**Kick-off: patrol police robot toy**

A consumer toy brand wants a police robot for children of five and up, to sell under its own name and have made under contract. The child should be able to send it on patrol, talk to it, and still play with it by hand when it is switched off.

What it must do:
- Stand 315 mm tall to the top of the head, visor down, and weigh about 600 g.
- Cross hard, level indoor floors at 0.2 m/s or more, steer both ways, and show its legs stepping.
- Have arms that a child can pose. They stay where they are put, and the robot stands in any arm pose.
- Show changing lit faces behind a visor that lifts, play sounds, record a few words and shine a shoulder torch.
- Obey our existing 38 kHz infrared handset, and notice an obstacle to its left or right.
- Run for one hour on a 3.7 V rechargeable cell and recharge within three hours. The supplied lead has a micro-USB B plug (for an opening of 6.9 x 1.85 mm) with a moulding of 10.6 x 8.5 mm.

Safety: EN 71-1 and ASTM F963. Children will lift the robot by whatever sticks out, so anything they can grip must take the 67 N pull test. The cell may be reached only with a tool.

We plan 100,000 a year. This is a mid-priced gift: cost matters in every piece, but the robot must not look or feel cheap.

The maker is a plastic toy moulder with its own assembly line. Its moulds open in one straight line, and side-moving cores must be kept to a very few pieces. Assembly is by hand, with screwdrivers, cement and light presses.

## Design

**1. Loads that govern**

I plan for 0.7 kg, or 6.9 N. The 67 N pull is ten times that, so pulling sizes the torch mount and the leg pins. Floor driving sizes only the motors. An arm of about 45 g, with its middle 60 mm out, needs 0.44 N x 60 mm = 26 mN m to stay up.

**2. Rolling feet instead of true steps**

- A real walker must carry its weight over one foot. With the feet 82 mm apart, that is 41 mm sideways, or 6.9 N x 41 mm = 0.28 N m at an ankle, plus sensing.
- One motor in the torso with a crank to both legs is cheap, but cannot steer.
- I put one motor and two tyred wheels in each foot. The feet steer by their difference in speed, and step when they take turns at running faster.

**3. The drive inside a foot**

- A 130-size motor turns at 9,000 rpm. Stages of 8:32, 10:36 and 10:35 give 50.4:1, so the axle turns at 179 rpm. On 25 mm tyres that is 0.23 m/s.
- Two stages would need about 7:1 each: even on an 8-tooth pinion, a 57-tooth wheel of 28.5 mm at module 0.5, in a case 26 mm high inside. Three stages fit.
- The rated 20 mN m at the axle gives 20 / 12.5 = 1.6 N per foot. Rolling takes about 0.2 N (5% of half the weight), and the centring spring of section 5 up to 0.65 N.
- The gears run on 2 mm steel shafts in greased acetal bores. Two rollers, 59 mm ahead of the axle, complete the support, and a skid 0.8 mm off the floor catches the heel.

**4. Keeping the soles flat**

A stiff leg that swings 10 degrees would lift one end of the 59 mm wheelbase by 10 mm. Each leg therefore has two upright acetal links, 122 mm long and 20 mm apart, which form a parallelogram. The stride is 122 x sin 10° = 21 mm each way, with the sole level. The links carry the body; thigh and shin follow them and bend the knee.

The links hang on steel pins of 5 and 4 mm through the pelvis. If the whole 67 N acts on the outer link, 23 mm from the pelvis, the 5 mm pin sees 67 x 23 / 12.3 = 125 MPa. On the inner link, 16.4 mm out, it gives the 4 mm pin 67 x 16.4 / 6.28 = 175 MPa. That rules out moulded pins. The two steel pins cost 22 g.

**5. Keeping the body between the feet**

With links alone, both legs could swing the same way and the body would topple. An acetal rocker in the pelvis joins the front links, so that one leg goes back as the other comes forward.

A spring of 0.7 mm wire, about 3.5 N/mm, centres the rocker. Squeezed from 12.2 to 10 mm, it gives 7.7 N. Through the levers that is 7.7 x 12.5/32.8 x 29/122 / 2 = 0.35 N at each foot, rising to 0.65 N at full stride.

**6. Arms that stay put**

Each arm swings, spreads, bends at the elbow and turns at the wrist. Plastic rubbing on plastic would rely on a fit of hundredths of a millimetre. Ratchets would give only fixed steps. I squeeze a bought O-ring of 1.5 mm cord in each joint, which tolerates moulding scatter. I estimate over 100 mN m per joint against the 26 needed.

**7. The torch will be a handle**

The torch's centre stands 28 mm from its strut screws, so 67 N at its centre makes 1.9 N m at the screws. At its nose, 41 mm away, the same pull makes up to 2.8 N m. A snap-on torch could come off, and one screw would let the strut turn. Two 2.6 x 10 screws, 8.4 mm apart, hold the strut to a 3.4 mm floor in the backpack's ear. Two of 2.6 x 8 hold a yoke across the backpack.

**8. Face, visor and electronics**

- 26 LEDs shine through a black mask and a dark window. The visor turns on two ear caps, and O-rings hold it.
- The 900 mAh cell, 8 mm thick, lies low in the torso. The main board stands in the chest, behind two infrared emitters and a receiver.
- A separate charging board in the back supplies 450 mA, which a 500 mA USB port can give. A recess of 18.6 x 10 mm takes the plug's moulding.
- No two sockets on a board are alike, so leads cannot be swapped on it. Motor leads run down inside the legs. The torch's cord is knotted behind a grommet at each end, so that a pull does not reach the solder.

**9. Making it**

- **Shells and trim:** injection-moulded ABS, which 100,000 a year justifies. Main walls are 1.5 mm, with 1.5 degrees of draft on skins. The feet have 2.1 mm, because the instep bands are let into them.
- **Links, rocker, gears, gear cases and joint stubs:** acetal, which slides well.
- **Visor, knee guards, window and lens:** polycarbonate, for clarity and toughness.
- **Tyres and grommets:** TPE.
- **Side cores:** visor, knee guard and shoulder stub only.
- **Shared moulds:** shins, links, gears, wheels and upper-arm halves serve both sides.
- **Finishes:** the chest plate is sprayed silver and the reflector metallised.
- **Bought:** motors, cell, loudspeaker, microphone, LEDs, plugs, O-rings, dowels, clips and 53 thread-forming screws. Each main shell's screw post stands 1.2 mm deep in its mating tube, which lines the halves up.

**10. Putting it together**

1. Close each gear case over shafts, gears and links; add motor, wheels and tyres.
2. Build thigh and shin round the drive, then close the foot.
3. Close the pelvis over rocker and spring, press in both pins, slide on the legs, and fit clips and thigh panels.
4. Build arms, head and torch with backpack.
5. Fit trim, buttons and main board to the torso front; fit cell and charging board to the back.
6. Lay in pelvis, head and arms, plug the leads, and screw on the back.
7. Plug in the torch and screw on the backpack.

For service, the backpack comes off first, then six screws free the torso back.

**11. Check against the brief**

- **Height 315 mm:** met at the head's crest. A lug on the torch reaches 316 mm.
- **About 600 g:** missed. I estimate 697 g; pins and links are a good part of the excess. Thinner shells would cost strength, a 600 mAh cell would save only 21 - 14 = 7 g and miss the hour, and the torch mount will add some more. So I ask the buyer: will 0.7 kg do, give or take 20 g?
- **0.2 m/s, steering, stepping:** speed met at 0.23 m/s while both feet roll together with the motors at rated speed. In stepping, one foot moving at a time would give the body only half of that, 0.12 m/s. The control program, not in the model yet, must therefore keep the slower foot rolling at 0.17 m/s: (0.23 + 0.17) / 2 = 0.20 m/s. The price is slower steps: from one full stride to the next, one foot gains 4 x 21 = 84 mm on the other, which takes 84 / 60 = 1.4 s. That leaves no reserve, so the speed while stepping is to be tested, also on a low cell. If it falls short, the gearing must be made faster. Steering and stepping are to be tested.
- **Arms stay put:** to be tested.
- **Stands in any pose:** to be tested. Both arms forward move the balance by about 2 x 45 x 60 / 697 = 8 mm; its distance from the rollers is still to be worked out.
- **Faces, visor, sound, recording, torch:** provided for; to be tested.
- **Handset and obstacles:** to be tested.
- **One hour:** met by the sum for a new cell only, even in nonstop driving. A full hour takes an estimated 0.8 A x 1 h = 800 mAh of the cell's 900 mAh. Once wear takes more than a ninth, nonstop driving misses the hour. If a worn cell must last it too, a lower current or a larger cell is needed. A 600 mAh cell would give only 0.6 Ah / 0.8 A = 45 minutes. Nonstop driving and play with pauses are to be tested.
- **Charging within three hours:** 900 / 450 = 2 hours plus the final taper; to be tested.
- **Lead fits:** met. The socket's opening is 6.9 x 1.85 mm, and the 10.6 x 8.5 mm moulding enters the 18.6 x 10 mm recess.
- **67 N pull:** missed at the torch. I estimate that the worst corners of its mount just reach ABS's 45 MPa, with no reserve. The strut and the backpack's ear need thicker walls and rounder corners, to be worked out before the pull test; this adds grams. Everything a child can grip is then to be tested.
- **EN 71-1 and ASTM F963:** to be tested.
- **Cell behind screws:** met, by two in the backpack and six in the torso back.
- **Volume and tooling:** tooling met, with three pieces that need side cores. Mould cavities and assembly time for 100,000 a year must be settled with the maker.
- **Cost:** not costed; moulds, pieces and hand work must be priced before release.
- **Play when switched off:** arms and visor move by hand; pushing the robot against its gears is to be tested.

Trade-offs I accept: the gear cases clear the floor by only 1.1 mm and the heel skids by 0.8 mm, so carpet is out. Two more points stay open. If a child forces both legs the same way, the links bend until the hip stops hold; their strain must be worked out. Many bosses still meet their walls at sharp corners, which need radii before the moulds are cut.

Open points, not yet in the model below:
- Torch mount: it holds up release.
- Weight: the buyer's answer holds it up too, as it may change the shells.
- Control program: it must keep the slower foot rolling.
- Links: their strain when both legs are forced the same way.
- Bosses: radii where they meet the walls, before the moulds are cut.

design.py (build123d, millimetres) builds the pieces and their assembly, and ends with product, the parts list, where each made piece names the folder of its shop programs. Its other words: bodies: what moves as one, the first standing still; joins: how the copies of a body hold; joints: a tree, each at 0 in the pose drawn; stops: copies that meet at the end of a range; loops: pins that close a linkage; couples: gears, screws, belts and cables; rolls: how it runs on the floor; springs: their two ends; cables: drawn only; order: each copy with the way it comes from, and how far; show: about six seconds of the product at work; along: threaded on before the wire is fixed; window: a spring in windows of both bodies; yearly: how many are made in a year; spec: the ratings, loads, sizes and flows of such a product; drives: what moves each axis; tools: tool points with their payload. Part 1 of 3:

FILE: design.py
"""Patrol: a 315 mm police robot toy in moulded shells, with a driven pair of wheels in each foot and arms that are posed by hand.

Shells are drawn on their parting plane XY and rise along Z. Y is the height above the floor, or runs along the limb.
Head and torso: X to the robot's left, Z forward. Legs and forearms: X backward, Z sideways.
"""
import math
from functools import cache

from build123d import *


def flipped(points):
    return [(-p[0], *p[1:]) for p in reversed(points)]


def both(points):
    """A symmetric outline from its right half."""
    return [*points, *flipped([p for p in points if p[0]])]


def pair(x, y):
    return [(x, y), (-x, y)]


def slab(x0, x1, y0, y1, r=0):
    return [(x, y, r) if r else (x, y) for x, y in ((x0, y0), (x1, y0), (x1, y1), (x0, y1))]


# ---- Moulding and fastening
wall = 1.5
draft = 1.5  # skins
rib_draft = 0.6  # bosses, ribs and the edges of panels
shut_draft = 4  # the sides of notches, beside which the mould's halves shut on each other
inside_r, root_r = 0.75, 0.5  # inside corners between walls, and at the roots of ribs and bosses
cement = 0.05  # gap under cemented trim
running = 0.25  # play in moulded pivots, on the diameter
screw_d, pilot_d, clear_d, well_d, boss_d = 2.6, 2.1, 2.9, 5.4, 5.5  # thread-forming screws
spigot, spigot_play = 1.2, 0.18  # each screw post stands so deep in the foot of its tube, and lines the shells up
peg_d = 3.0  # locating pegs of the trim

# ---- Axes, given for the left side
leg_x, thigh_x = 41, 37  # parting planes of shin and foot, and of the thigh
hip, knee, ankle = (12, 158), (4, 111), (18, 45)  # (y, z)
link_base, link_length, stride = 20, 122, 10  # two plumb links in each leg carry the body, and swing so far each way
torso_y, ear_z, visor_lift = 6, 285, 80
shoulder, shoulder_tilt = (61.5, torso_y, 239), 6
spread_x, upper_arm, forearm = 2, 41, 47  # ball centre to spread axis, on to the elbow, on to the wrist
swing_range, spread_range, elbow_range, wrist_range = (-45, 135), (0, 90), (0, 80), (-90, 90)
poses = {1: (-14, 18, 64, 13), -1: (14, 5, 53, -4)}  # swing, spread, elbow and wrist of the left and the right arm

# ---- Head
helmet_front = ((
    (259, (16, 8), (13, 19), (5, 27)), (263, (19, 9), (16, 21), (5, 29)), (269, (21, 10), (17, 22), (6, 30)), (277, (22, 10), (19, 21), (7, 28)),
    (286, (22.5, 10), (20, 21), (8, 27)), (295, (22, 10), (19, 21), (8, 27))), 0, (2.5, 0.8, 0.85), (17.5, 0.08, 0.08))
helmet_back = ((
    (259, (16, 8), (13, 15), (5, 17)), (263, (19, 9), (15, 17), (5, 20)), (269, (21, 9), (16, 19), (6, 23)), (277, (22, 10), (17, 21), (7, 25)),
    (286, (22.5, 10), (18, 21), (7, 26)), (295, (22, 10), (17, 21), (7, 25))), 0, (2.5, 0.8, 0.85), (17.5, 0.08, 0.08))
crest, crest_h = both([(6, 298), (8.5, 302), (9, 320)]), 2.6
window = both([(6, 277), (9, 273.5), (15, 274.5), (17.5, 291), (14, 293), (10.5, 291.5)])
nose, grille = both([(7.5, 259), (8.5, 270), (5.5, 276)]), both([(5, 260), (4, 270.5)])
ear_d, ear_x, ear_face = 18, 23, 26
ear_peg, ear_journal, ear_seat = 5.6, 7, 24.05  # the ear cap's stepped peg, and the collar on which its step stops
neck_w, neck_z, neck_front, neck_back = 11, 255, 8, 12
neck_flanges = (2.2, 1.3)  # how far they reach under and over the torso's deck
helmet_screws, helmet_joint = ((0, 306), *pair(9.5, 265.5)), 6
face_board_z, face_board_t, face_screws, mask_h = 15, 1.0, ((0, 297.5), (0, 269)), 3
face_outline = both([(4, 265, 1), (4, 273, 1), (14.5, 273, 1), (14.5, 294, 1), (4, 294, 1), (3.6, 301, 1)])
led_pitch, row_pitch, mouth_z, dot_d = 3.4, 2.6, 278.4, 1.7
face_leds = [*((side * (4.6 + i * led_pitch), mouth_z + j * row_pitch) for side in (-1, 1) for i in range(3) for j in range(2, 5)),
             *(((i - 1.5) * led_pitch, mouth_z + j * row_pitch) for i in range(4) for j in range(2))]
speaker_d, speaker_h, speaker_seat = 27, 5, 17
visor_y, visor_gap = 11, 0.3  # Z of the visor's axis as it is drawn, and its gap to the ear caps
visor_form = (((266, (26, 19), (25, 28), (20, 39), (8, 45)), (287, (26, 19), (25, 29), (21, 40), (9, 47)), (309, (26, 19), (25, 28), (20, 39), (8, 46))), 0,
              None, None)

# ---- Torso
torso_front = ((
    (177, (33, 12), (28, 21), (18, 26), (7, 28)), (190, (31, 12), (26, 21), (17, 26), (7, 28)), (199, (31, 12), (26, 22), (17, 28), (7, 31)),
    (206, (36, 13), (30, 24), (19, 32), (7, 35)), (215, (43, 13), (34, 26), (20, 35), (7, 38)), (225, (46.5, 13), (36, 29), (21, 39), (7, 39)),
    (238, (45.2, 13), (39, 27), (22, 38), (7, 38)), (249, (44, 12), (38, 22), (22, 31), (7, 33)), (257, (43, 9), (37, 16), (22, 22), (7, 23)),
    (262.5, (42, 6), (36, 10), (22, 13), (7, 14))), 1, (2.5, 0.94, 0.93), (2.5, 0.95, 0.6))
torso_back = ((
    (177, (33, 11), (28, 18), (18, 22), (7, 23)), (190, (31, 11), (26, 18), (17, 21), (7, 22)), (199, (31, 11), (26, 18), (17, 21), (7, 22)),
    (206, (36, 11), (30, 19), (19, 22), (7, 23)), (215, (43, 12), (35, 20), (20, 23), (7, 24)), (225, (46.5, 12), (38, 20), (21, 23), (7, 24)),
    (238, (45.2, 12), (38, 19), (22, 21), (7, 22)), (249, (44, 11), (38, 16), (22, 17), (7, 18)), (257, (43, 9), (37, 13), (22, 15), (7, 16)),
    (262.5, (42, 8), (36, 12), (22, 14), (7, 15))), 1, (2.5, 0.94, 0.93), (2.5, 0.95, 0.85))
belt_z = 173.6
belt = both([(42, belt_z), (42, 190), (25, 188), (17, 184.5), (8, 183)])
belt_rim = both([(42, belt_z + 0.8), (42, 181.5), (22, 181), (19, 178.5)])
shield = both([(7.3, 175), (7.3, 194), (9.5, 197), (9, 201), (5, 205), (3.4, 210.5), (8.8, 215.5), (10.6, 224), (8.8, 235.6), (5, 234.3), (0, 235)])
neck_notch = both([(15, neck_z), (23, 266), (23, 275)])
chest_plate = both([(0, 235.4), (5, 234.7), (9.1, 236.1), (11, 224), (12.3, 222), (25, 216), (30, 217.5), (34, 215.5), (39, 217.5), (50, 226), (50, 255.5),
                    (28, 255), (24, 257), (21, 254), (19, 249.5), (16, 252), (6, 253), (4.5, 250), (0, 250)])
chest_crown = both([(0, 236.2), (6, 235.8), (8, 240), (11, 245), (15, 247), (15, 251), (6.5, 252), (5, 249.2), (0, 249.2)])
chest_wing = [(12.5, 231), (17, 228), (26, 227), (38, 236), (41, 252), (29, 253), (23, 247), (22, 238), (18, 235)]
chest_insert = [(13.9, 220.7), (11.7, 220.7), (9.3, 215.2), (3.9, 210.3), (5.4, 205.2), (10, 202), (19.5, 209.5), (23.5, 216.2)]
waist_panel = [(20, 209.3), (10.2, 201.5), (9.9, 196.8), (7.7, 193.9), (7.7, 183.4), (17, 184.9), (25, 188.4), (42, 190.4), (42, 200.5), (27, 202.5), (24, 208)]
plate_pegs = ((28, 246, 26.5), (-28, 246, 26.5), (16, 228, 36), (-16, 228, 36))  # (x, y, end)
plate_holes = (peg_d + 0.4, peg_d + 0.1)  # the inner pair of pegs locates the plate, and the outer pair has room for its shrinkage
insert_pegs, waist_pegs = ((12, 212, 33), (16, 216, 33.5)), ((13, 191, 24), (23, 196, 20.5))
port_z, port_pitch, port_d, port_seat, port_top = 241, 16.5, 6, 30, 38
ports = [(k * port_pitch, port_z) for k in (-1, 0, 1)]
badge_z, badge_d, badge_seat, badge_top = 223, 14, 35.5, 43.2
power_z, power_size, power_seat, power_top = 201, (12.5, 9), 27, 37.5
torso_screws, torso_joint = (*pair(31, 255.5), *pair(33, 217), *pair(26, 185)), 8
board_z, board_t, board_screws = 17, 1.6, (*pair(24, 232), *pair(20, 207))
board_outline = both([(17, 194, 1), (24, 201, 1), (25, 222, 1), (29, 226, 1), (29, 247, 1)])
plug_kinds = {"JST XH": (2.5, 2.45, 5.75, 7, 9.8), "JST PH": (2, 1.95, 4.5, 6, 8), "JST ZH": (1.5, 1.5, 3.5, 4.5, 5.6),
              "Molex PicoBlade": (1.25, 1.5, 3.2, 4.2, 5.4)}  # pitch, end pin to end, width, height of the socket, and with its plug
leads = {"cell": ("JST XH", 2), "charger": ("JST PH", 4), "left motor": ("JST PH", 2), "right motor": ("JST PH", 3), "speaker": ("JST ZH", 2),
         "face": ("JST ZH", 3), "microphone": ("Molex PicoBlade", 2), "torch": ("JST ZH", 2)}  # kind and ways: no two alike on one board
sockets = {"cell": (20.5, 224), "charger": (-20.5, 225.5), "left motor": (11.5, 197.5), "right motor": (-11.5, 197.5), "microphone": (9.5, 228),
           "speaker": (-8.5, 243.5), "face": (8.5, 243.5)}  # on the back of the main board
face_socket, usb_socket, torch_socket = (0, 279), (-10, 229), (0, 237)  # the last faces out, under the backpack
receiver_size, receiver_drop, receiver_pitch = (5, 7, 2.8), 6, 2.54  # a Minicast case, on legs that are bent to the board below it
switch_h, switch_travel, mic_z, mic_seat = 5, 0.25, 188, 25.5  # 6 mm tact switches and a 6 mm microphone
button_float = 0.4  # between flange and seat, so that no tolerance holds a switch down
cell_size, cell_z, cell_bed, foam = (42.5, 30.5, 8.2), 197, 19, (26, 18, 2)  # an 803040 pouch with its protection board, on foam tape
usb_z, usb_board_z, usb_screws, usb_lamp = 219, 15.2, pair(12.5, 219), (7, 219)
usb_size, usb_recess = (7.5, 2.5, 5), (9.3, 5)  # micro-USB B socket; half the recess, which takes a plug's moulding of 10.6 x 8.5
usb_outline, torch_hatch = slab(-16.5, 16.5, 213.5, 241, 1), slab(-7, 7, 232, 243, 2)
pelvis_w, pelvis_top, pelvis_front, pelvis_back = 16.4, 178, -20.3, 26.3
pelvis_levels = ((0, 0, 0, 0), (7, 0.25, 0.25, 0.25), (12.5, 2.6, 1.6, 0.5), (16, 6.4, 6, 1.8))  # Z, and how far front, bottom and back fall in
flange_w, flange_z, flange_y = 20.5, 175.35, (-13, 24)  # slides into a channel of the torso
pelvis_floor = pelvis_levels[-1][0] - wall
pelvis_gap = 17.6  # half the notch in the torso's floor, at its mouth
pelvis_screws, pelvis_joint = ((10.5, 169), (2, 152)), 3
pin_seat = 12.8  # from here outward each half grips the cross pins
pack_outline = both([(0, 230), (9, 230), (11, 227), (11, 208), (24, 206), (31, 216), (31, 262), (23, 274)])  # below the shoulders
pack_front, pack_step, pack_depth, pack_screws, pack_joint, shoulder_top = 11, 21, 43, pair(20, 242), 28, 265.4
strut_screws, ear_t = ((-28.8, 270), (-37.2, 270)), 3.4  # the torch's strut is screwed to the floors of two wells in the backpack's ear
pack_ear = [(-16, 265.7), (-41.5, 265.7, 3.3), (-41.5, 274.3, 3.3), (-26, 274.3, 8), (-16, 269.5)]  # has a flat for the gate
ear_root, ear_slope = (-24, 37), 35  # the ear falls from the backpack's side toward its tip, as a gusset
cord_d, cord_notch, cord_slant = 3, (25.1, 268.7), 34
grommet_d, grommet_z, grommet_flange = 5.4, 25, 1.2
cord_knot = ((0.8, 0, 0), (0.5, -1, -0.8), (-0.5, -1, -1.4), (-1.2, -0.1, -1.2), (-0.9, 0.6, -0.2), (0, 0.1, 1.1),
             (0, 0, 2))  # an overhand knot from its middle to one end, in cord diameters
knot_roll = 210  # turns the knot's loop away from the yoke

# ---- Torch: Z forward from the front of the bracket's web
torch_at, web_y = (-51, 292), 15.4
yoke_z = web_y - torso_y - pack_step  # where the yoke lies on the backpack
torch_r, ring_r, lens_r, torch_nose, torch_tail = 19.4, 21, 15.4, 18.4, 38
ring_front, ring_back, lens_z, dot_pitch = 4.5, 4, 15.2, 2
gate_flat = lens_r + 0.35  # on the rims of lens and reflector: it keeps the gate's vestige off the bezel's bore
tail_screws, tail_joint, yoke_screws = ((0, 10), (0, -10)), 9, pair(12, 268.8)

# ---- Arms
ball_r, ball_x, ball_face = 21.3, -3.5, -15.6  # X outward from the middle of the shoulder
stub_d, stub_square, stub_flange, stub_seat, spigot_d = 13, 9, -20.8, -24, 10
seat_t, ball_face_t, lug_w, lug_r = 3.6, 3.4, 8, 13  # the walls that carry the stub, and the lugs that end swing and wrist
ring_cord, ring_fitted, ring_groove = 1.5, 1.2, 1.9  # the O-rings that give each joint its friction
ring_tight = 1.1  # the rings' room at wrist and visor, where end play gives some of the squeeze back
bar_w, bar_t, bar_head, bar_barrel = 15, 12, 11.5, 8
elbow_face, barrel_crown = bar_w / 2 + 0.05, 0.15  # the barrel's drafted ends reach the elbow's faces at the rim of its bore
ball_screw, ball_joint, cap_peg, cap_base = (-5.5, 14), 3, -3, 5
cap_form = (((-12, (21, 6), (16, 18), (6, 21.5)), (-4, (23, 7), (17, 20), (6, 23.5)), (6, (22, 6), (16, 18), (6, 21.5)), (14, (17, 5), (13, 13), (5, 17)),
             (21, (12, 4), (9, 9), (4, 12))),
            0, (3, 0.92, 0.8), None)
cap_edge = [(3.5, -17), (0.5, -5, 8), (3.5, 7, 6), (0, 13), (0.5, 17.5), (5, 18.5), (9, 20.5), (30, 19), (30, -17)]
forearm_outer = ((
    (-42, (-14, 7), (-7, 16), (9, 16), (16, 7)), (-34, (-14, 8), (-8, 17), (10, 18), (17, 8)), (-20, (-15, 11), (-8, 22), (11, 23), (19, 10)),
    (-7, (-15, 13), (-8, 24), (12, 25), (20, 11)), (2, (-14, 13), (-7, 23), (11, 24), (19, 11))), 1, None, (13, 0.3, 0.65))
forearm_inner = ((
    (-42, (-14, 7), (-7, 14), (9, 14), (16, 7)), (-34, (-14, 7), (-7, 14), (10, 14), (17, 7)), (-20, (-15, 10), (-6, 17), (11, 17), (19, 9)),
    (-7, (-15, 11), (-6, 18), (12, 18), (20, 10)), (2, (-14, 11), (-6, 18), (11, 18), (19, 10))), 1, None, (13, 0.3, 0.75))
cuff_r, cuff_x, forearm_screw, forearm_joint = 18, 1, (6, -33), 3
guard_rows = ((0.1, -13, 14.5, -15.5, 15, 11), (8, -14, 16, -19.3, 17.4, 6), (24, -14.4, 16.4, -19.8, 17.8, 5.5))  # Z, inner, outer, lower, upper, corner
guard_edge = [(-22, -5), (22, -5), (22, 19), (9, 21), (5, 16), (-3, 14), (-8, 6), (-22, 5)]
guard_floor, wrist_stub, wrist_flange = 1.7, 8, -wall - 0.05 - ring_tight
tenon_x, tenon_t, socket_top = 7.4, 3.8, 13  # the root of the hand, in its slot in the guard
finger_pitch, finger_depth, hand_draw = 8, 7.4, 48
fingers = ((-1.6, -0.8, -16.5), (0, 0, -19.5), (-0.4, -0.5, -18), (-2, -2, -14))  # from the index down: shift outward, shift forward, X of the tip
knuckles = ((12.8, 14.5, 52), (13, 20.5, 20), (10.5, 27.5, 32), (3.5, 34, 53), (-6, 38.5, 72))  # X, Z and the way the finger's back looks
thumb_y = (-9, 6, 9.5)  # foot, parting and crown of the thumb's ball
thumb_path = ((-8.8, 11, 180), (-15, 11, 160), (-22.5, 16.5, 112), (-21.5, 26.5, 70))  # X, Z and heading

# ---- Legs
thigh_outer = ((
    (108, (-11, 12), (-6, 20), (14, 20), (20, 12)), (113, (-14, 11), (-7, 20), (15, 20), (21, 12)), (119, (-22, 9), (-10, 19), (16, 19), (23, 11)),
    (132, (-23, 8), (-13, 16), (17, 17), (26, 9)), (147, (-21, 6), (-12, 13), (21, 13), (28, 7)), (160, (-18, 5), (-9, 10), (23, 11), (28, 7))),
    1, (13, 0.15, 0.95), (10.8, 0.3, 0.3, hip[0]))
thigh_inner = ((
    (108, (-11, 7), (-6, 12), (14, 12), (20, 7)), (113, (-14, 7), (-7, 12), (15, 12), (21, 7)), (119, (-22, 9), (-10, 17), (16, 15), (23, 8)),
    (132, (-23, 13), (-9, 26), (15, 25), (26, 12)), (139, (-22, 14), (-8, 26), (16, 25), (27, 13)), (147, (-21, 14), (-11, 20), (21, 20), (28, 13)),
    (160, (-18, 14), (-11, 20), (23, 20), (28, 14))), 1, (13, 0.15, 0.95), (10.8, 0.3, 0.92, hip[0]))
thigh_screws, thigh_pegs, thigh_joint = ((2, 157), (3.5, 130)), ((-5, 143, 9.5), (11, 140, 11.5)), -8
thigh_panel = [(-26, 148), (-9, 150), (-4, 164), (2, 167), (21, 165), (25.5, 160), (24, 148), (14, 134), (13, 123), (2, 128), (-13, 122), (-26, 127)]
thigh_pocket = [(-27, 147), (-8, 149), (4, 145), (6, 135), (0, 129), (-13, 123), (-27, 128)]
thigh_boss = [(9, 137), (13.5, 137.5), (20.5, 147), (17, 151), (9, 148)]
link_tops = ((hip[0] - link_base, hip[1]), hip)  # front and rear
link_feet = [(y, z - link_length) for y, z in link_tops]
link_x, link_t, link_wall = (32.8, 39.4), 6.4, 1.3  # middle planes, width, web and flanges
eye_t, eye_play = 4.6, 0.15  # width of the lower eye, and play on the pins
front_link = [(-11.4, 158), (-13.6, 140), (-13.4, 118), (-7.8, 98), (-1.8, 76), (-0.2, 58), (-10.2, 37.5), (-5.8, 34.5), (7, 56), (6, 77), (0.6, 99),
              (-4.6, 116), (-3, 138.5), (13, 141.5), (20, 147), (22.8, 152), (22.8, 163.2), (18, 164.6), (14.4, 164.6), (13, 150.6), (3, 147.8),
              (-3.6, 149.4), (-4.6, 158)]  # with the arm that reaches under the hip pin to the rocker
front_pocket = [*front_link[:16], (22.8, 154.6), (16.4, 154.6), (15.2, 151.2), *front_link[-3:]]
rear_link = [(8.4, 158), (9.5, 142), (13.8, 112), (11.4, 62), (5.4, 46), (9.6, 35), (14.4, 37), (11.4, 46), (18.4, 61), (20.4, 112), (16.4, 142),
             (15.6, 158)]
hip_pin_d, front_pin_d, foot_pin_d, foot_pin_length = 5, 4, 3, 26  # the first two run through the pelvis into both legs
clip_x, clip_groove, clip_width, clip_t, clip_d = 45.7, 4, 0.75, 0.7, 9  # E-clips keep the legs on the hip pin
hip_pin_end, front_pin_end, pin_point = clip_x + 2, link_x[0] + link_t / 2 + 0.8, 0.4
rocker, rocker_t, rocker_pivot, rocker_ball = (21, hip[1]), 3.5, 6, 6  # (y, z) of its pivot
spring_arm, spring_d, spring_wire, spring_fitted, spring_free, spring_coils = 12.5, 6.5, 0.7, 10, 12.2, 3.5  # centres the rocker
wire_way = (2, 164.7)  # from the pelvis into the thigh
shin_form = ((
    (30, (-18, 12), (-5, 23), (28, 23), (38, 12)), (44, (-19, 13), (-4, 25), (29, 25), (39.5, 13)), (53, (-16, 12), (-1, 23), (28, 23), (39, 12)),
    (64, (-9, 9), (3, 20), (25, 21), (35, 10)), (76, (-10, 9), (1, 22), (25, 25), (37, 12)), (89, (-15, 11), (-2, 21.5), (23, 28), (37, 13)),
    (100, (-16, 13), (-7, 19.5), (19, 23.5), (31, 13)), (110, (-16, 14), (-9, 20), (16, 21), (26, 14))), 1, None, None)
shin_edge = [(-26, 39.3), (-5, 35), (18, 32), (44, 37), (44, 100), (22, 106), (4, 108), (-10, 103), (-26, 101)]
shin_tab = [(-4, 63), (-19, 55, 6), (-22, 48, 12), (-21.5, 39), (-4, 39)]
shin_dents = ((14, 80, 9, 4.5), (15, 73.5, 7.5, 3.5), (16, 68, 5.5, 3))
knee_hub_d, knee_flat, knee_ear, ankle_hub_d, ankle_face = 21, 16.2, 21.2, 22, 29.5
cap_d = 12
trunnion_d, key_w, key_r, thrust_r = 7.6, 2.4, 7, 8.2  # trunnions, their stop keys and the knee's thrust collar
guard_y, guard_wall = 16, 1.8
guard_form = ((
    (80, (24, 23), (16, 33), (7, 38)), (90, (24, 26), (19, 40), (9, 45)), (104, (24, 27), (19, 42), (9, 46)), (124, (24, 26), (18, 41), (9, 45))), 1, None,
              None)
foot_wall = 2.1
foot_form = ((
    (6, (-50, 12), (-37, 28), (-11, 33), (30, 31), (47, 25), (53, 10)), (13, (-51, 12), (-38, 29), (-11, 33), (30, 32), (47, 25), (53, 10)),
    (23, (-49, 12), (-36, 27), (-10, 32), (30, 31), (46, 24), (51, 10)), (31, (-43, 11), (-32, 23), (-7, 30), (29, 30), (45, 23), (49, 10)),
    (38, (-34, 9), (-24, 19), (-2, 27), (29, 29), (43, 22), (47, 10)), (44, (-24, 8), (-15, 16), (3, 24), (28, 27), (41, 21), (45, 9)),
    (48, (-13, 7), (-6, 13), (7, 21), (27, 25), (39, 19), (43, 9))), 0, (3, 0.96, 0.93), None)
foot_mouth = [(-23.5, -5), (-23.2, 8), (-21, 8.2), (-20.7, 13), (-14.5, 21), (-4, 26.3), (5, 26.6), (25, 26.2), (32, 23.5), (40, 14), (41.5, 8), (41.8, -5)]
foot_edge = [(-60, -5), (60, -5), (60, 44), (30, 39), (6, 39), (-20, 46), (-60, 46)]
foot_brim = [(-20.2, 39.7), (-14.5, 36.4), (-4, 32.8), (12, 35.2), (12, 50), (-20.2, 50)]  # the shell ends under the band before it runs thin
band = [(-44, 42), (-31, 31), (-24, 26), (-18, 25.5), (-15, 27), (-11, 18), (58, 17), (58, 52), (-44, 52)]
band_strap = [(-29, 37, 1), (-27, 33, 2), (-20, 29, 4), (-7, 29, 3), (1, 35), (-4, 42), (-22, 40, 2)]
band_wall, band_pegs = 1.15, ((-5, 30, 25.5), (22, 29, 27.5))
heel_skid = slab(45.5, 48.3, 0.8, 5, 1)  # catches the robot as it rocks back
foot_screws, foot_joint = ((-38, 19), (41, 27)), 11

# ---- Foot drive
module, backlash, shift = 0.5, 0.1, 0.35
stages = ((8, 32), (10, 36), (10, 35))  # pinion and wheel, from the motor on
tyre_d, wheel_d, wheel_w, wheel_z = 25, 20, 6, 15
axle, climb, shaft_d, shaft_length, axle_length = (26, tyre_d / 2), 30, 2, 24, 42
gear_z, gear_w = (2.2, 5.6, 9.2), 2.8
knurl_fit, pinion_fit = 0.03, 0.05  # the bores are so much smaller than their shafts
case_depth, case_wall, shaft_end = 14.8, 1.4, 13.8
case_outline = [(-24.5, 6, 4), (14.3, 6), (19, 1.1, 4), (33, 1.1, 4), (37.6, 7, 4), (37.6, 20, 4), (34.6, 30.4, 4), (-24.5, 30.4, 4)]
case_pegs, case_screws = ((8, 11.5), (-19, 25)), ((-20, 10.5), (30.5, 26))
motor_size, motor_boss = (20, 15, 25), 2  # a 130 motor: round, across its flats, long; its rear bearing
roller, roller_d, roller_gap, roller_pin = (-33, 7), 14, 9, 28


# ======================================================================== features

END_WEIGHT = 10  # puts more of a skin's sections into its rounded ends


def polar(r, angle, about=(0, 0)):
    return about[0] + r * math.cos(math.radians(angle)), about[1] + r * math.sin(math.radians(angle))


def turned(point, angle, about=(0, 0)):
    x, y = point[0] - about[0], point[1] - about[1]
    return polar(math.hypot(x, y), math.degrees(math.atan2(y, x)) + angle, about)


def leg_angles(swing):
    """Hip, knee and ankle when the links have swung back by an angle: thigh and shin follow the foot, which stays level."""
    thigh, shin = math.dist(hip, knee), math.dist(knee, ankle)

    def slants(foot):
        span, line = math.dist(hip, foot), math.degrees(math.atan2(foot[0] - hip[0], hip[1] - foot[1]))
        corner = lambda near, far: math.degrees(math.acos((near ** 2 + span ** 2 - far ** 2) / (2 * near * span)))
        return line - corner(thigh, shin), line + corner(shin, thigh)

    upper, lower = (now - rest for now, rest in zip(slants(turned(ankle, swing, (ankle[0], ankle[1] + link_length))), slants(ankle)))
    return round(upper, 2), round(lower - upper, 2), round(-lower, 2)


hip_range, knee_range, ankle_range = (sorted(ends) for ends in zip(leg_angles(-stride), leg_angles(stride)))


def mitre(a, b, c, first, second):
    """Corner b, after the sides ab and bc have moved to their left by first and second."""
    (ux, uy), (vx, vy) = [((q[0] - p[0]) / math.dist(p[:2], q[:2]), (q[1] - p[1]) / math.dist(p[:2], q[:2])) for p, q in ((a, b), (b, c))]
    along, across = (second - first) * (ux * vy - uy * vx), (first + second) / (1 + ux * vx + uy * vy) / 2
    along /= -max(1 - ux * vx - uy * vy, 0.3) * (1 + ux * vx + uy * vy) * 2
    return b[0] - (uy + vy) * across + (ux + vx) * along, b[1] + (ux + vx) * across + (uy + vy) * along


def contour(points, inset=0.0, z=0.0):
    """A closed outline through corners (x, y) or (x, y, radius), moved inward by inset."""
    if sum(p[0] * q[1] - p[1] * q[0] for p, q in zip(points, [*points[1:], points[0]])) < 0:
        points = points[::-1]
    corners = [Vector(*mitre(points[k - 1], p, points[(k + 1) % len(points)], inset, inset), z) for k, p in enumerate(points)]
    turns = []
    for k, (p, b) in enumerate(zip(points, corners)):
        u, v = (b - corners[k - 1]).normalized(), (corners[(k + 1) % len(points)] - b).normalized()
        half = math.radians(u.get_angle(v)) / 2
        radius = max(p[2] - math.copysign(1, u.cross(v).Z) * inset, 0.2) if len(p) > 2 else 0
        reach = radius * math.tan(half)
        turns.append((b - u * reach, b + (v - u).normalized() * radius * (1 / math.cos(half) - 1), b + v * reach) if radius else (b,))
    edges = []
    for turn, following in zip(turns, [*turns[1:], turns[0]]):
        edges += [Edge.make_three_point_arc(*turn)] if len(turn) > 1 else []
        edges.append(Edge.make_line(turn[-1], following[0]))
    return Wire(edges)


def pad(points, z0, z1, lean=rib_draft, inset=0.0):
    """An outline at z0, drawn to z1. It narrows on the way by lean degrees a side, or widens if that is negative."""
    start = contour(points, inset, z0)
    if not lean:
        return Solid.extrude(Face(start), (0, 0, z1 - z0))
    return Solid.make_loft([start, contour(points, inset + abs(z1 - z0) * math.tan(math.radians(lean)), z1)], ruled=True)


def rod(a, b, d, end_d=None):
    """A cylinder or cone from point a to point b."""
    way = Vector(b) - Vector(a)
    at = Plane(a, z_dir=way) if abs(way.normalized().Z) > 0.01 else Plane(a, x_dir=way.cross(Vector(0, 0, 1)), z_dir=way)
    return Solid.make_cone(d / 2, end_d / 2, way.length, at) if end_d not in (None, d) else Solid.make_cylinder(d / 2, way.length, at)


def post(at, d, z0, z1, lean=0.0):
    """A round of diameter d at z0 that narrows toward z1 by lean degrees a side."""
    return rod((*at, z0), (*at, z1), d, d - 2 * abs(z1 - z0) * math.tan(math.radians(lean)))


def spun(points, axis=Axis.Z):
    """A body of revolution from its half section: corners (r, z) about Z, (x, r) about X, or (r, y) about Y."""
    return Solid.revolve((Plane.XZ if axis == Axis.Z else Plane.XY) * Face(contour(points)), 360, axis)


def cut(*tools):
    add(list(tools), mode=Mode.SUBTRACT)


def keep(tool):
    add(tool, mode=Mode.INTERSECT)


def part_off(z=0.0):
    """Takes away all that lies below the parting plane."""
    cut(pad(slab(-400, 400, -400, 400), z, z - 80, 0))


def corners(shape, room=False):
    """The sharp inside corners of a part, or those that a room leaves where it is cut away."""
    faces = {}
    for face in shape.faces():
        for edge in face.edges():
            faces.setdefault(edge, []).append(face.normal_at(edge @ 0.5))
    return ShapeList(edge for edge, normals in faces.items() if normals[0].cross(edge % 0.5).dot(normals[-1]) * (-1 if room else 1) > 0.4)


def reflected(part, about=Plane.XY):
    with BuildPart() as twin:
        add(part)
        mirror(about=about, mode=Mode.REPLACE)
    return twin.part


def even(rows, count):
    """Rows of numbers at even steps, on curves that pass through the given rows and never overshoot them."""
    steps = [math.hypot(b[0] - a[0], max(abs(v - u) for u, v in zip(a[1:], b[1:]))) for a, b in zip(rows, rows[1:])]
    rates = [[(v - u) / h for u, v in zip(a, b)] for a, b, h in zip(rows, rows[1:], steps)]
    slopes = [rates[0], *([2 * p * q / (p + q) if p * q > 0 else 0 for p, q in zip(a, b)] for a, b in zip(rates, rates[1:])), rates[-1]]
    out = []
    for i in range(count):
        s, k = i * sum(steps) / (count - 1), 0
        while k < len(steps) - 1 and s > steps[k]:
            s, k = s - steps[k], k + 1
        t, h = s / steps[k], steps[k]
        out.append([(1 + 2 * t) * (1 - t) ** 2 * a + t * (1 - t) ** 2 * h * p + t * t * (3 - 2 * t) * b + t * t * (t - 1) * h * q
                    for a, b, p, q in zip(rows[k], rows[k + 1], slopes[k], slopes[k + 1])])
    return out


def corners_of(row):
    """A row's corners, with the foot of each side wall on the parting plane and draft up to its head."""
    points = flipped(row[1:])[::-1] + list(row[1:])[::-1] if row[1][0] > row[-1][0] else list(row[1:])
    (x0, z0), (x1, z1), slope = points[0], points[-1], math.tan(math.radians(draft))
    return [(x0, 0), (x0 + slope * z0, z0), *points[1:-1], (x1 - slope * z1, z1), (x1, 0)]


def sunk(sections, heights, depth):
    """The sections of a skin that lies depth under the given one, measured square to its surface."""
    out = []
    for k, points in enumerate(sections):
        low, high, shifts = max(k - 1, 0), min(k + 1, len(sections) - 1), []
        for i, (a, b) in enumerate(zip(points, points[1:])):
            dx, dz = [sum(sections[high][j][c] - sections[low][j][c] for j in (i, i + 1)) / 2 for c in (0, 1)]
            slope = (dx * (b[1] - a[1]) - dz * (b[0] - a[0])) / math.dist(a, b) / (heights[high] - heights[low])
            shifts.append(-depth * min(math.hypot(1, slope), 2.4))
        inner = [mitre(a, b, c, p, q) for a, b, c, p, q in zip(points, points[1:], points[2:], shifts, shifts[1:])]
        out.append([(points[0][0] - shifts[0], 0), *inner, (points[-1][0] + shifts[-1], 0)])
    return out


def closing(y, points, way, rise, keep_x, keep_z, crown=None):
    """Rows that close a skin beyond y over rise, down to a drafted end face with keep_x of its width and keep_z of its height, about x = crown."""
    middle, rows = (points[0][0] + points[-1][0]) / 2 if crown is None else crown, []
    for angle in (18, 36, 54, 70, 84):
        c, s = math.cos(math.radians(angle)), math.sin(math.radians(angle))
        shape = [(middle + (x - middle) * (keep_x + (1 - keep_x) * c), z * (keep_z + (1 - keep_z) * c)) for x, z in points]
        rows.append([y + way * rise * s, -way * END_WEIGHT * s, *(v for p in shape for v in p)])
    return rows


def skin(form, depth=0.0):
    """A smooth half body, or the body that lies depth inside it. It runs a little past the parting plane.

    form: (rows, crisp, bottom, top). A row is its y and the corners (x, z) of its section: from one side wall over to the other or, if it is
    symmetric, from the wall in to the middle. crisp: 0 rounds the corners fully, 1 and 2 leave flats between them.
    bottom, top: (rise, keep_x, keep_z) closes that end, None leaves it open."""
    rows, crisp, bottom, top = form
    fine = even([[row[0], *(v for p in corners_of(row) for v in p)] for row in rows], 3 * len(rows))
    heights = [row[0] for row in fine]
    sections = sunk([list(zip(row[1::2], row[2::2])) for row in fine], heights, depth)
    table = [[y, 0, *(v for p in points for v in p)] for y, points in zip(heights, sections)]
    for way, end, k in ((-1, bottom, 0), (1, top, -1)):
        if end:
            rise = max(end[0] - depth, min(end[0], 3))
            start = heights[k] + way * (end[0] - depth - rise)
            body = [row for row in table[::way] if way * (row[0] - start) < -0.5]
            table = [*body, [start, *table[k][1:]], *closing(start, sections[k], way, rise, *end[1:])][::way]
        else:
            table[k][0] += way * depth / 4
    wires, tilt, drop = [], math.tan(math.radians(draft)), 4 + 0.6 * depth
    for y, lean, *flat in even(table, min(2 * len(rows) + 6 * bool(top) + 6 * bool(bottom), 30)):
        points = list(zip(flat[::2], flat[1::2]))
        below = lambda foot, head, z: (foot[0] + (head[0] - foot[0]) * z / head[1], z)
        points = [below(points[0], points[1], -1), *points[1:-1], below(points[-1], points[-2], -1)]
        poles = [(a[0] + (b[0] - a[0]) * i / (crisp + 1), a[1] + (b[1] - a[1]) * i / (crisp + 1)) for a, b in zip(points, points[1:]) for i in range(crisp + 1)]
        poles = [(points[0][0] - tilt * drop, -drop), *poles, points[-1], (points[-1][0] + tilt * drop, -drop)]
        spans = len(poles) - 4
        poles = [Vector(x, y + lean / END_WEIGHT * tilt * z, z) for x, z in poles]
        arch = Edge.make_bspline(poles, [-0.5] * 3 + list(range(spans + 1)) + [spans + 0.5] * 3, 2)
        wires.append(Wire([arch, Edge.make_line(poles[-1], poles[0])]))
    return Solid.make_loft(wires).cut(pad(slab(-400, 400, -400, 400), 0.4 - drop, -20, 0)).solid()


def relief(form, height, *outlines, z=-1.0):
    """Raised fields: the skin, grown by height, within outlines."""
    return [solid for points in outlines for solid in (skin(form, -height) & pad(points, z, 60)).solids()]


def recess(form, depth, *outlines, z=-4.0, inset=0.0):
    """Tools that sink fields by depth into a skin."""
    return [solid for points in outlines for solid in (pad(points, z, 60, -rib_draft, inset) - skin(form, depth)).solids()]


def root(x, z, floor, way=1):
    """The corners (x, z) with which a drafted side, from x at z, runs round into a flat floor above it."""
    foot = floor + 0.02
    x += way * (foot - z) * math.tan(math.radians(rib_draft))
    return [(x, foot, root_r), (x + way * (root_r + 0.1), foot), (x + way * (root_r + 0.1), foot + 0.5)]


def rooted(at, d, z, floor):
    """A boss of diameter d at z, with a radius at its root."""
    return Pos(*at) * spun([(0, z), (d / 2, z), *root(d / 2, z, floor), (0, floor + 0.52)])


def screw_post(at, z, floor=50):
    """A boss that takes a screw's thread, from its chamfered mouth at z up into the wall."""
    r = boss_d / 2
    return Pos(*at) * spun([(0, z), (r - 0.3, z), (r, z + 0.3), *root(r, z, floor), (0, floor + 0.52)])


def screw_tube(at, z, end=50):
    """A boss that takes a screw's head, from the socket for the post that ends at z up into the wall."""
    return post(at, well_d + 2.2, z - spigot, end, -rib_draft)


def screw_well(at, z):
    """The well for the head, the hole for the shank and the socket for the post in a screw_tube."""
    return [post(at, well_d, z + wall, 60, -rib_draft), post(at, clear_d, z - 1, z + wall + 1), post(at, boss_d + spigot_play, z, z - spigot - 0.1, -1)]


def hole(at, d, z0, z1):
    """A cored hole of diameter d at z0 that opens out toward z1."""
    return post(at, d, z0, z1, -rib_draft)


def pilot(at, z0, z1):
    """The hole in which a screw forms its thread, from the mouth at z0."""
    return post(at, pilot_d, z0 - math.copysign(0.5, z1 - z0), z1, rib_draft)


def two(*solids):
    """Features on the left, and their mirror images on the right."""
    return [*solids, *(solid.mirror(Plane.YZ) for solid in solids)]


def sideways(points, x0, x1):
    """An outline in (z, y), drawn across from x0 to x1."""
    return Plane.ZY * pad(points, -x0, -x1, 0)


def upright(points, y0, y1, lean=0.0, inset=0.0):
    """An outline in (x, z), drawn from y0 to y1."""
    return Plane.XZ * pad(points, -y0, -y1, lean, inset)


def notch(x0, x1, y0, y1, depth):
    """A gap in a wall that lies between y0 and y1. It runs from x0 to x1 at its floor, and opens out toward the parting plane."""
    flare = (depth + 5) * math.tan(math.radians(shut_draft))
    return upright([(x0 - flare, -5), (x1 + flare, -5), (x1, depth), (x0, depth)], y0, y1)


def trim(form, top, outline, pegs, z=-1.0, under=-cement, lands=()):
    """A panel that lies on a skin, with its pegs and the raised lands (height, outline) on it."""
    with BuildPart() as panel:
        add(relief(form, top, outline, z=z))
        for height, land in lands:
            add(relief(form, height, land, z=z))
        stems = [post(p, peg_d - 0.2, end - 5, 60, -rib_draft) for *p, end in pegs]
        cut(skin(form, under).cut(*stems), *(post(p, peg_d + 1, -8, end) for *p, end in pegs))
    return panel.part


def peg_holes(pegs, d=peg_d - 0.1):
    return [hole(p, d, end - 5, 60) for *p, end in pegs]


# ======================================================================== head


def helmet_half(form, neck_depth, bosses, outside=()):
    """Half a helmet with its crest, ear bosses, neck and the ledges that stop the visor."""
    with BuildPart() as room:
        add(skin(form, wall))
        add(skin(form, wall - crest_h) & pad(crest, -2, 60, inset=wall))
        add(pad(slab(wall - neck_w, neck_w - wall, neck_z - 8, neck_z + 6), -2, neck_depth - wall, shut_draft))
        cut(*bosses)
    with BuildPart() as shell:
        add(skin(form))
        add(relief(form, crest_h, crest))
        for feature in outside:
            add(feature)
        add(two(Pos(0, ear_z) * spun([(19, 0), (19, ear_d / 2), (ear_x - 0.1, ear_d / 2, 0.5), (ear_x + 0.2, 6), (ear_seat - 0.15, 5.2),
                                      (ear_seat, 0)], Axis.X),
                pad(slab(19, 25.6, ear_z - 11.4, ear_z - 9.6), -1, 8, 1)))
        add(pad(slab(-neck_w, neck_w, neck_z - 3.4, neck_z + 4), -1, neck_depth, 1))
        add([pad(slab(-neck_w - reach, neck_w + reach, *span), -1, neck_depth - 0.5, 1)
             for reach, span in zip(neck_flanges, ((neck_z - 3.8, neck_z - wall - 0.3), (neck_z + 0.05, neck_z + 3)))])
        cut(room.part)
        cut(*two(rod((17, ear_z, 0), (30, ear_z, 0), ear_peg + 0.1)))
        part_off()
    return shell.part


@cache
def make_helmet_front():
    jaw = [(7, 261), (14, 259.5), (24, 268), (24, 272), (14, 267), (7, 266)]
    temple = [(11, 297), (17, 296), (16, 302), (11, 305)]
    frame = both([(8, 271.8), (16.4, 273), (19.2, 292), (14, 294.8), (10, 293.2)])
    with BuildPart() as shell:
        add(helmet_half(helmet_front, neck_front,
                        [*(screw_post(p, helmet_joint) for p in helmet_screws), *(screw_post(p, face_board_z + face_board_t + mask_h) for p in face_screws)],
                        [two(*relief(helmet_front, 0.8, jaw, temple)), relief(helmet_front, crest_h + 0.7, both([(5.6, 298.8), (7, 302), (5.4, 306)])),
                         relief(helmet_front, 0.5, frame, z=12), pad(nose, 22, 31.5, 6), pad(grille, 30, 32.5, 5)]))
        cut(*recess(helmet_front, 0.1 - crest_h, slab(-4.2, 4.2, 300.4, 304.2, 1.6), z=15),
            *two(*recess(helmet_front, -0.1, slab(12, 15.6, 297.8, 299, 0.5), slab(12, 15, 300.4, 301.6, 0.5), z=12)))
        cut(pad(window, 9, 40, -1),
            *(pad(slab(-2.6, 2.6, y, y + 1.2), 31.8, 34, -5) for y in (264, 267)), pad(slab(-3.6, 3.6, 260.8, 262.4), 31.8, 34, -5),
            *(pilot(p, helmet_joint, 18.5) for p in helmet_screws), *(pilot(p, face_board_z + face_board_t + mask_h, z) for p, z in zip(face_screws, (25.6, 29))))
    return shell.part


@cache
def make_helmet_back():
    vents = [(0, ear_z), *(polar(4, a, (0, ear_z)) for a in range(0, 360, 60)), *(polar(7.6, a + 15, (0, ear_z)) for a in range(0, 360, 30))]
    seats = [Pos(0, ear_z) * Rot(0, 0, a) * pad(slab(speaker_d / 2 - 2, speaker_d / 2 + (1.6 if a % 180 else 9), -0.6, 0.6), speaker_seat - 3, 40, -rib_draft)
             for a in range(0, 360, 90)]
    with BuildPart() as shell:
        add(helmet_half(helmet_back, neck_back, [*(screw_tube(p, -helmet_joint) for p in helmet_screws), *seats]))
        add([screw_tube(p, -helmet_joint, 0.5) for p in helmet_screws])
        cut(*(tool for p in helmet_screws for tool in screw_well(p, -helmet_joint)), hole((0, ear_z), speaker_d + 0.3, speaker_seat, 10),
            *(hole(p, 1.6, 18, 30) for p in vents))
        mirror(about=Plane.XY, mode=Mode.REPLACE)
    return shell.part


@cache
def make_face_window():
    with BuildPart() as pane:
        add(skin(helmet_front, wall + cement) & pad(slab(-24, 24, 272.3, 294.3), 14.5, 40))
        cut(skin(helmet_front, wall + 1.3))
    return pane.part


@cache
def make_light_mask():
    # Keeps each LED of the face to its own dot
    with BuildPart() as mask:
        add(pad(face_outline, mask_h - 1.6, mask_h, 1))
        add([post(p, 6, 0, mask_h - 1, -1) for p in face_screws])
        cut(*(hole(p, dot_d, 0, 5) for p in face_leds), *(hole(p, clear_d, -1, 5) for p in face_screws))
    return mask.part


def bare_board(outline, thickness, holes):
    with BuildPart() as board:
        with BuildSketch():
            add(Face(contour(outline)))
            with Locations(*holes):
                Circle(clear_d / 2, mode=Mode.SUBTRACT)
        extrude(amount=thickness)
    return board.part


@cache
def make_face_board():
    return bare_board(face_outline, face_board_t, face_screws)


@cache
def make_speaker():
    with BuildPart() as speaker:
        add(spun([(0, 0.8), (speaker_d / 2 - 1.6, 0.3), (speaker_d / 2 - 1.5, 0), (speaker_d / 2, 0), (speaker_d / 2, 2), (8, 3),
                  (7.5, speaker_h), (0, speaker_h)]))
    return speaker.part


@cache
def visor_blank():
    z, y, r = visor_y, ear_z, 9.57
    corner = r / math.cos(math.radians(visor_lift / 2))  # the eye's drafted flat rests on the helmet's front ledge, and its lug lands on the rear one
    eye = [(z + 1, y + r + 0.8, 8), polar(corner - 0.2, 270 - 1.5 * visor_lift + 1.2, (z, y)),
           (*polar(1, 180 - visor_lift, polar(corner, 270 - visor_lift / 2, (z, y))), r), (z + 10, y - r - 0.3, 3)]
    with BuildPart() as visor:
        add(skin(visor_form))
        add(relief(visor_form, 0.4, slab(-19, 19, 302.4, 308), both([(22, 267), (22, 272), (9.6, 271.6), (8.2, 273.8)]), z=25))
        cut(skin(visor_form, 1.5))
        keep(sideways([*eye, (z + 17, 270.5, 3), (52, 269.5), (52, 305), (z + 18, 301)], -30, 30))
        cut(pad(both([(9, 266), (7, 272)]), 36, 55, -1))
    return visor.part


def visor_slide(side):
    return [rod((side * 21, ear_z, visor_y), (side * 60, ear_z, visor_y), ear_journal + running)]


@cache
def make_visor():
    with BuildPart() as visor:
        add(visor_blank())
        cut(*visor_slide(1), *visor_slide(-1))
    return visor.part


@cache
def make_ear_cap():
    # The O-ring sits on the inner wall of the groove, and is squeezed onto the visor as the cap is pushed home
    r, peg, journal, step, groove = ear_d / 2, ear_peg / 2, ear_journal / 2, ear_seat - 0.05 - ear_face, ring_tight - visor_gap
    with BuildPart() as cap:
        with BuildSketch(Plane.XZ):
            add(Face(contour([(0, 1.4), (peg - 1.3, 1.4), (peg - 1.2, -5.5), (peg - 0.35, -5.5), (peg - 0.05, -5.2), (peg + 0.02, step), (journal - 0.2, step),
                              (journal - 0.02, step + 0.3), (journal, 0), (3.98, 0), (4, groove), (5.9, groove), (5.92, 0), (r, 0), (r - 0.1, 1.7),
                              (r - 1.5, 2.9), (r - 3, 2.9), (r - 3.4, 2.3), (r - 4.4, 2.3), (r - 5, 2.9), (0, 3.1)])))
        revolve(axis=Axis.Z)
    return cap.part


# ======================================================================== torso

shoulder_socket = Pos(shoulder[0], shoulder[2]) * Rot(0, 0, shoulder_tilt)


def oval(size, y, grow=0.0):
    w, h = size[0] / 2 + grow, size[1] / 2 + grow
    return slab(-w, w, y - h, y + h, h - 0.4)


def torso_half(form, neck_depth, pelvis_depth, bosses, outside=(), belt_gaps=()):
    """Half a torso with its belt, the deck for the neck, the shoulder bearings and the seat of the pelvis."""
    deck, web = pelvis_top + 0.32, flange_w + 0.4  # with the floor and the side wall they make a box round the pelvis's flange
    channel = [(12, deck), (web, deck, root_r), (web, belt_z + 1), (web + 1.3, belt_z + 1), (web + 1.3, deck, inside_r), (36, deck), (36, deck + 1.4),
               (12, deck + 1.4)]
    seat_w = pelvis_gap - pelvis_depth * math.tan(math.radians(shut_draft))
    with BuildPart() as room:
        add(skin(form, wall))
        keep(pad(slab(-60, 60, 150, shoulder_top - 2), -5, 60, draft))
        cut(pad([(*p, root_r) for p in neck_notch], -8, 60, -1, inset=-wall))
        fillet(corners(room.part, room=True).filter_by(lambda edge: (edge @ 0.5).Y > 250 and (edge @ 0.5).Z > 0 and abs((edge @ 0.5).X) < 26), root_r)
        add(skin(form, wall - 2) & pad(belt, -2, 60, inset=wall))
        cut(*bosses, *two(shoulder_socket * pad(slab(stub_seat - seat_t, stub_seat, -lug_r - 0.6, lug_r + 0.6), 0, 50, -rib_draft),
                          pad(channel, 0, 40, -rib_draft)))
    with BuildPart() as shell:
        add(skin(form))
        add([field - belt_gaps for field in relief(form, 2, belt)])
        add(relief(form, 3.2, belt_rim))
        for feature in outside:
            add(feature)
        cut(pad(neck_notch, -8, 60, -1, inset=0.14))
        part_off()
        cut(room.part)
        cut(notch(-neck_w, neck_w, neck_z - 4, neck_z + 3, neck_depth), notch(-seat_w, seat_w, 165, pelvis_top, pelvis_depth),
            *two(*(shoulder_socket * rod((x0, 0, 0), (x1, 0, 0), d) for x0, x1, d in (
                (stub_seat + 1, -10, stub_d + running), (stub_seat - ring_groove, stub_seat + 1.5, spigot_d + 2 * ring_fitted),
                (stub_seat - seat_t - 1, stub_seat, spigot_d + running)))))
    return shell.part

@cache
def make_torso_front():
    collar = [(22, 258.5), (24, 257.6), (28, 255.7), (41, 256.2), (40.5, 262), (24, 262.5)]
    rib = [(24.6, 208.6), (27.4, 203.2), (44, 201.2), (44, 212), (34, 214.6), (30, 216.6), (25, 215)]
    bosses = [*(screw_post(p, torso_joint) for p in torso_screws), *(screw_post(p, board_z + board_t) for p in board_screws),
              *(post(p, 8.6, port_seat, 50, -2) for p in ports), post((0, badge_z), badge_d + 4, badge_seat, 50, -5),
              pad(oval(power_size, power_z, 1.8), power_seat, 50, -3), post((0, mic_z), 8.6, mic_seat - 3, 40, -1)]
    outside = [relief(torso_front, 2.4, shield), two(*relief(torso_front, 1.2, collar)), two(*relief(torso_front, 1, rib)),
               pad(both([(7.5, 168.5), (9, 170), (9, 179), (8, 181)]), 27.5, 31.6, 3), post((0, badge_z), badge_d + 4.4, 39.5, 42.2, 12)]
    behind_buckle = upright(both([(12, 26), (7, 29.4)]), 164, 177) & pad(slab(-20, 20, 165, 176), 20, 30)  # thins it to a plate
    with BuildPart() as shell:
        add(torso_half(torso_front, torso_y + neck_front + 0.1, torso_y - pelvis_front + 0.15, bosses, outside))
        cut(*recess(torso_front, -1.7, *(slab(x - 0.6, x + 0.6, 185, 194.5) for x in (-3.5, 3.5)), z=20),
            *two(*recess(torso_front, 0.1, slab(26, 32, 206.5, 212, 2.5), z=15)))
        cut(*(pilot(p, torso_joint, z) for p, z in zip(torso_screws, (17, 17, 26, 26, 21, 21))),
            *(pilot(p, board_z + board_t, z) for p, z in zip(board_screws, (34, 34, 29, 29))),
            *(hole(p, port_d + 0.15, port_seat - 1, 50) for p in ports), hole((0, badge_z), badge_d + 0.3, badge_seat - 1, 50),
            pad(oval(power_size, power_z, 0.15), power_seat - 1, 50, -rib_draft), behind_buckle, hole((0, mic_z), 6.2, mic_seat, 20),
            hole((0, mic_z), 1.4, 24, 40), *peg_holes(plate_pegs[:2], plate_holes[0]), *peg_holes(plate_pegs[2:], plate_holes[1]),
            *two(*peg_holes(insert_pegs + waist_pegs)))
    return shell.part


@cache
def make_torso_back():
    w, h = cell_size[0] / 2 + 0.6, cell_size[1] / 2 + 0.4
    mouth, (a, b), (x, y) = usb_board_z + usb_size[2], usb_recess, (size / 2 + 0.3 for size in usb_size[:2])
    bosses = [*(screw_tube(p, -torso_joint) for p in torso_screws), *(screw_post(p, usb_board_z) for p in usb_screws),
              pad(slab(-14, 14, cell_z - 10, cell_z + 10), cell_bed, 30, -5), pad(slab(-a - 1.6, a + 1.6, usb_z - b - 1.3, usb_z + b + 1.3), mouth - 1.2, 30, -1),
              *two(pad(slab(w, w + 1.3, cell_z - 4, cell_z + 8), 12, 30, -rib_draft), pad(slab(17.5, 20, cell_z + h, cell_z + h + 1.2), 12, 30, -rib_draft)),
              *two(*(shoulder_socket * pad(slab(stub_seat - 1, stub_flange - 0.4, way * (lug_r - 3.8), way * lug_r), lug_w / 2 + 0.03, 30, -rib_draft)
                     for way in (-1, 1)))]
    # The lowest screw wells open through the belt's upper edge
    belt_gaps = [pad(slab(u - well_d / 2, u + well_d / 2, v, v + 8), 10, 30, -rib_draft) for u, v in torso_screws[-2:]]
    with BuildPart() as plug_room:
        add(pad(slab(-a, a, usb_z - b, usb_z + b, 1.5), mouth, 30, -3))
        fillet(plug_room.edges().group_by(Axis.Z)[0], inside_r)
    with BuildPart() as shell:
        add(torso_half(torso_back, neck_back - torso_y + 0.1, pelvis_back - torso_y + 0.15, bosses,
                       [[post(p, boss_d, pack_joint, 15, -rib_draft) for p in pack_screws]], belt_gaps))
        add([screw_tube(p, -torso_joint, 0.5) for p in torso_screws])
        cut(*(tool for p in torso_screws for tool in screw_well(p, -torso_joint)), *(pilot(p, usb_board_z, 22.3) for p in usb_screws),
            *(pilot(p, pack_joint, 15) for p in pack_screws), plug_room.part,
            pad(slab(-x, x, usb_z - y, usb_z + y, 0.4), 18, 30, -1), hole(usb_lamp, 1.6, 18, 30), pad(torch_hatch, 16, 30, -3))
        mirror(about=Plane.XY, mode=Mode.REPLACE)
    return shell.part


@cache
def make_chest_plate():
    with BuildPart() as plate:
        add(trim(torso_front, 1.5, chest_plate, plate_pegs, z=17.5, lands=[(2.5, chest_crown), (2.4, chest_wing), (2.4, flipped(chest_wing))]))
        add(two((skin(torso_front, -3.2) & pad([(26, 236, 3), (31, 231.5, 4), (36.5, 236, 4), (39.5, 249), (27, 242.5, 4)], 20, 60)) - skin(torso_front, -1)))
        cut(*two(*recess(torso_front, -1.7, slab(27.2, 34.8, 234, 241.6, 3.6), z=20)),
            *(spun([(0, 30), (port_d / 2 + 0.1, 30), (port_d / 2 + 0.2, 38.4), (6.4, 42), (0, 42)]).moved(Pos(*p)) for p in ports))
    return plate.part


@cache
def make_blue_insert():
    return trim(torso_front, 2.2, chest_insert, insert_pegs, z=20)


def make_red_insert():
    return reflected(make_blue_insert(), Plane.YZ)


@cache
def make_left_waist_panel():
    return trim(torso_front, 1.2, waist_panel, waist_pegs, z=0.5,
                lands=[(1.9, [(8.6, 184.4), (16.5, 185.8), (18.5, 195), (11, 199), (10.8, 196.3), (8.6, 193.5)]),
                       (1.9, [(11.6, 201.2), (19.5, 197), (25.5, 202), (23.2, 207.2), (20.2, 208)])])


def make_right_waist_panel():
    return reflected(make_left_waist_panel(), Plane.YZ)


@cache
def make_sensor_tube():
    r = port_d / 2
    with BuildPart() as tube:
        with BuildSketch(Plane.XZ):
            add(Face(contour([(2.12, -1.3), (3.9, -1.3), (3.85, 0), (r + 0.04, 0), (r - 0.05, port_top - port_seat), (2, port_top - port_seat)])))
        revolve(axis=Axis.Z)
    return tube.part


def button(body, seat, top):
    """A cap with a flange behind the shell, and a stem down to its switch. body(z0, z1, lean, inset) draws its outline."""
    with BuildPart() as cap:
        add([body(seat - button_float, top, rib_draft, 0), body(seat - button_float - 1.1, seat - button_float, 1, -1.1)])
        fillet(cap.edges().group_by(Axis.Z)[-1], 1.2)
        cut(body(seat - 2, top - 1.8, 1, 1.3))
        add(post((0, 0), 2.8, board_z + board_t + switch_h, top - 1, -rib_draft))
    return cap.part


@cache
def make_badge_button():
    with BuildPart() as cap:
        add(button(lambda z0, z1, lean, inset: post((0, 0), badge_d - 2 * inset, z0, z1, lean), badge_seat, badge_top))
        add([Rot(0, 0, a) * pad(slab(-3, 3, -0.65, 0.65), board_z + board_t + switch_h + 0.3, badge_top - 1, -rib_draft) for a in (0, 90)])
    return cap.part


@cache
def make_power_button():
    return button(lambda *sizes: pad(oval(power_size, 0), *sizes), power_seat, power_top)


@cache
def make_switch():
    with BuildPart() as body:
        Box(6, 6, 3.5, align=(Align.CENTER, Align.CENTER, Align.MIN))
        cut(post((0, 0), 3.56, 1.5, 4))
    return body.part


@cache
def make_switch_plunger():
    with BuildPart() as plunger:
        add(post((0, 0), 3.5, 1.5 + switch_travel, switch_h))
    return plunger.part


@cache
def led(d, length):
    """A leaded lamp."""
    height = {3: 5.2, 5: 8.6}[d]
    with BuildPart() as lamp:
        add(spun([(0, 0), (d / 2 + 0.4, 0), (d / 2 + 0.4, 1), (d / 2, 1), (d / 2, height, d / 2 - 0.1), (0, height)]))
        with BuildSketch():
            with GridLocations(2.54, 0, 2, 1):
                Rectangle(0.5, 0.5)
        extrude(amount=-length)
    return lamp.part


@cache
def make_receiver():
    """TSOP38238, with its lens on the origin and in the mouth of its tube."""
    w, h, t = receiver_size
    board, knee_z = board_z + board_t - receiver_z, -t / 2
    leg = [(knee_z + 0.2, -4), (knee_z + 0.2, -receiver_drop - 0.2), (board, -receiver_drop - 0.2), (board, 0.2 - receiver_drop),
           (knee_z - 0.2, 0.2 - receiver_drop), (knee_z - 0.2, -4)]
    with BuildPart() as receiver:
        add([pad(slab(-w / 2, w / 2, w / 2 - h, w / 2), -t, 0, 0), spun([(0, 0), (2, 0), (2, 2, 1.9), (0, 2)])])
        add([sideways(leg, k * receiver_pitch - 0.25, k * receiver_pitch + 0.25) for k in (-1, 0, 1)])
    return receiver.part


def plug_sizes(lead):
    """Half the length and width of a lead's socket, its height, and its height with the plug."""
    kind, ways = leads[lead]
    pitch, end, width, height, mated = plug_kinds[kind]
    return pitch * (ways - 1) / 2 + end, width / 2, height, mated


def plug_nose(lead, inset):
    """The part of a plug that enters its socket, with the rib that keys it."""
    x, y = (size - inset for size in plug_sizes(lead)[:2])
    return both([(x, -y), (x, y - 0.4), (0.6, y - 0.4), (0.6, y)])


@cache
def socket_body(lead):
    x, y, height, _ = plug_sizes(lead)
    with BuildPart() as header:
        add(pad(slab(-x, x, -y, y), 0, height, 0))
        cut(pad(plug_nose(lead, 0.5), 1.4, height + 1, 0))
    return header.part


@cache
def plug_body(lead):
    x, y, height, mated = plug_sizes(lead)
    with BuildPart() as housing:
        add([pad(plug_nose(lead, 0.49), 1.4, mated - 0.8, 0), pad(slab(0.05 - x, x - 0.05, -y, y), mated - 0.8, mated, 0)])
    return housing.part


@cache
def make_usb_socket():
    # Micro-USB B: the opening is 6.9 x 1.85, and the plug enters it by 3.5
    shell = lambda w, h: both([(w / 2 - 0.8, -h / 2), (w / 2, 0.8 - h / 2), (w / 2, h / 2)])
    with BuildPart() as receptacle:
        add(pad(shell(*usb_size[:2]), 0, usb_size[2], 0))
        cut(pad(shell(6.9, 1.85), usb_size[2] - 3.5, 9, 0))
        add(pad(slab(-2.5, 2.5, 0, 0.6), 1, usb_size[2] - 0.8, 0))
    return receptacle.part


@cache
def make_microphone():
    with BuildPart() as capsule:
        add(post((0, 0), 6, 0, -2.7))
    return capsule.part


@cache
def make_cell():
    with BuildPart() as cell:
        Box(*cell_size)
        fillet(cell.edges().filter_by(Axis.X), 1.5)
    return cell.part


@cache
def make_cell_pad():
    with BuildPart() as tape:
        with BuildSketch():
            RectangleRounded(*foam[:2], 2)
        extrude(amount=foam[2])
    return tape.part


@cache
def make_main_board():
    return bare_board(board_outline, board_t, board_screws)


@cache
def make_charging_board():
    return bare_board(usb_outline, board_t, usb_screws)
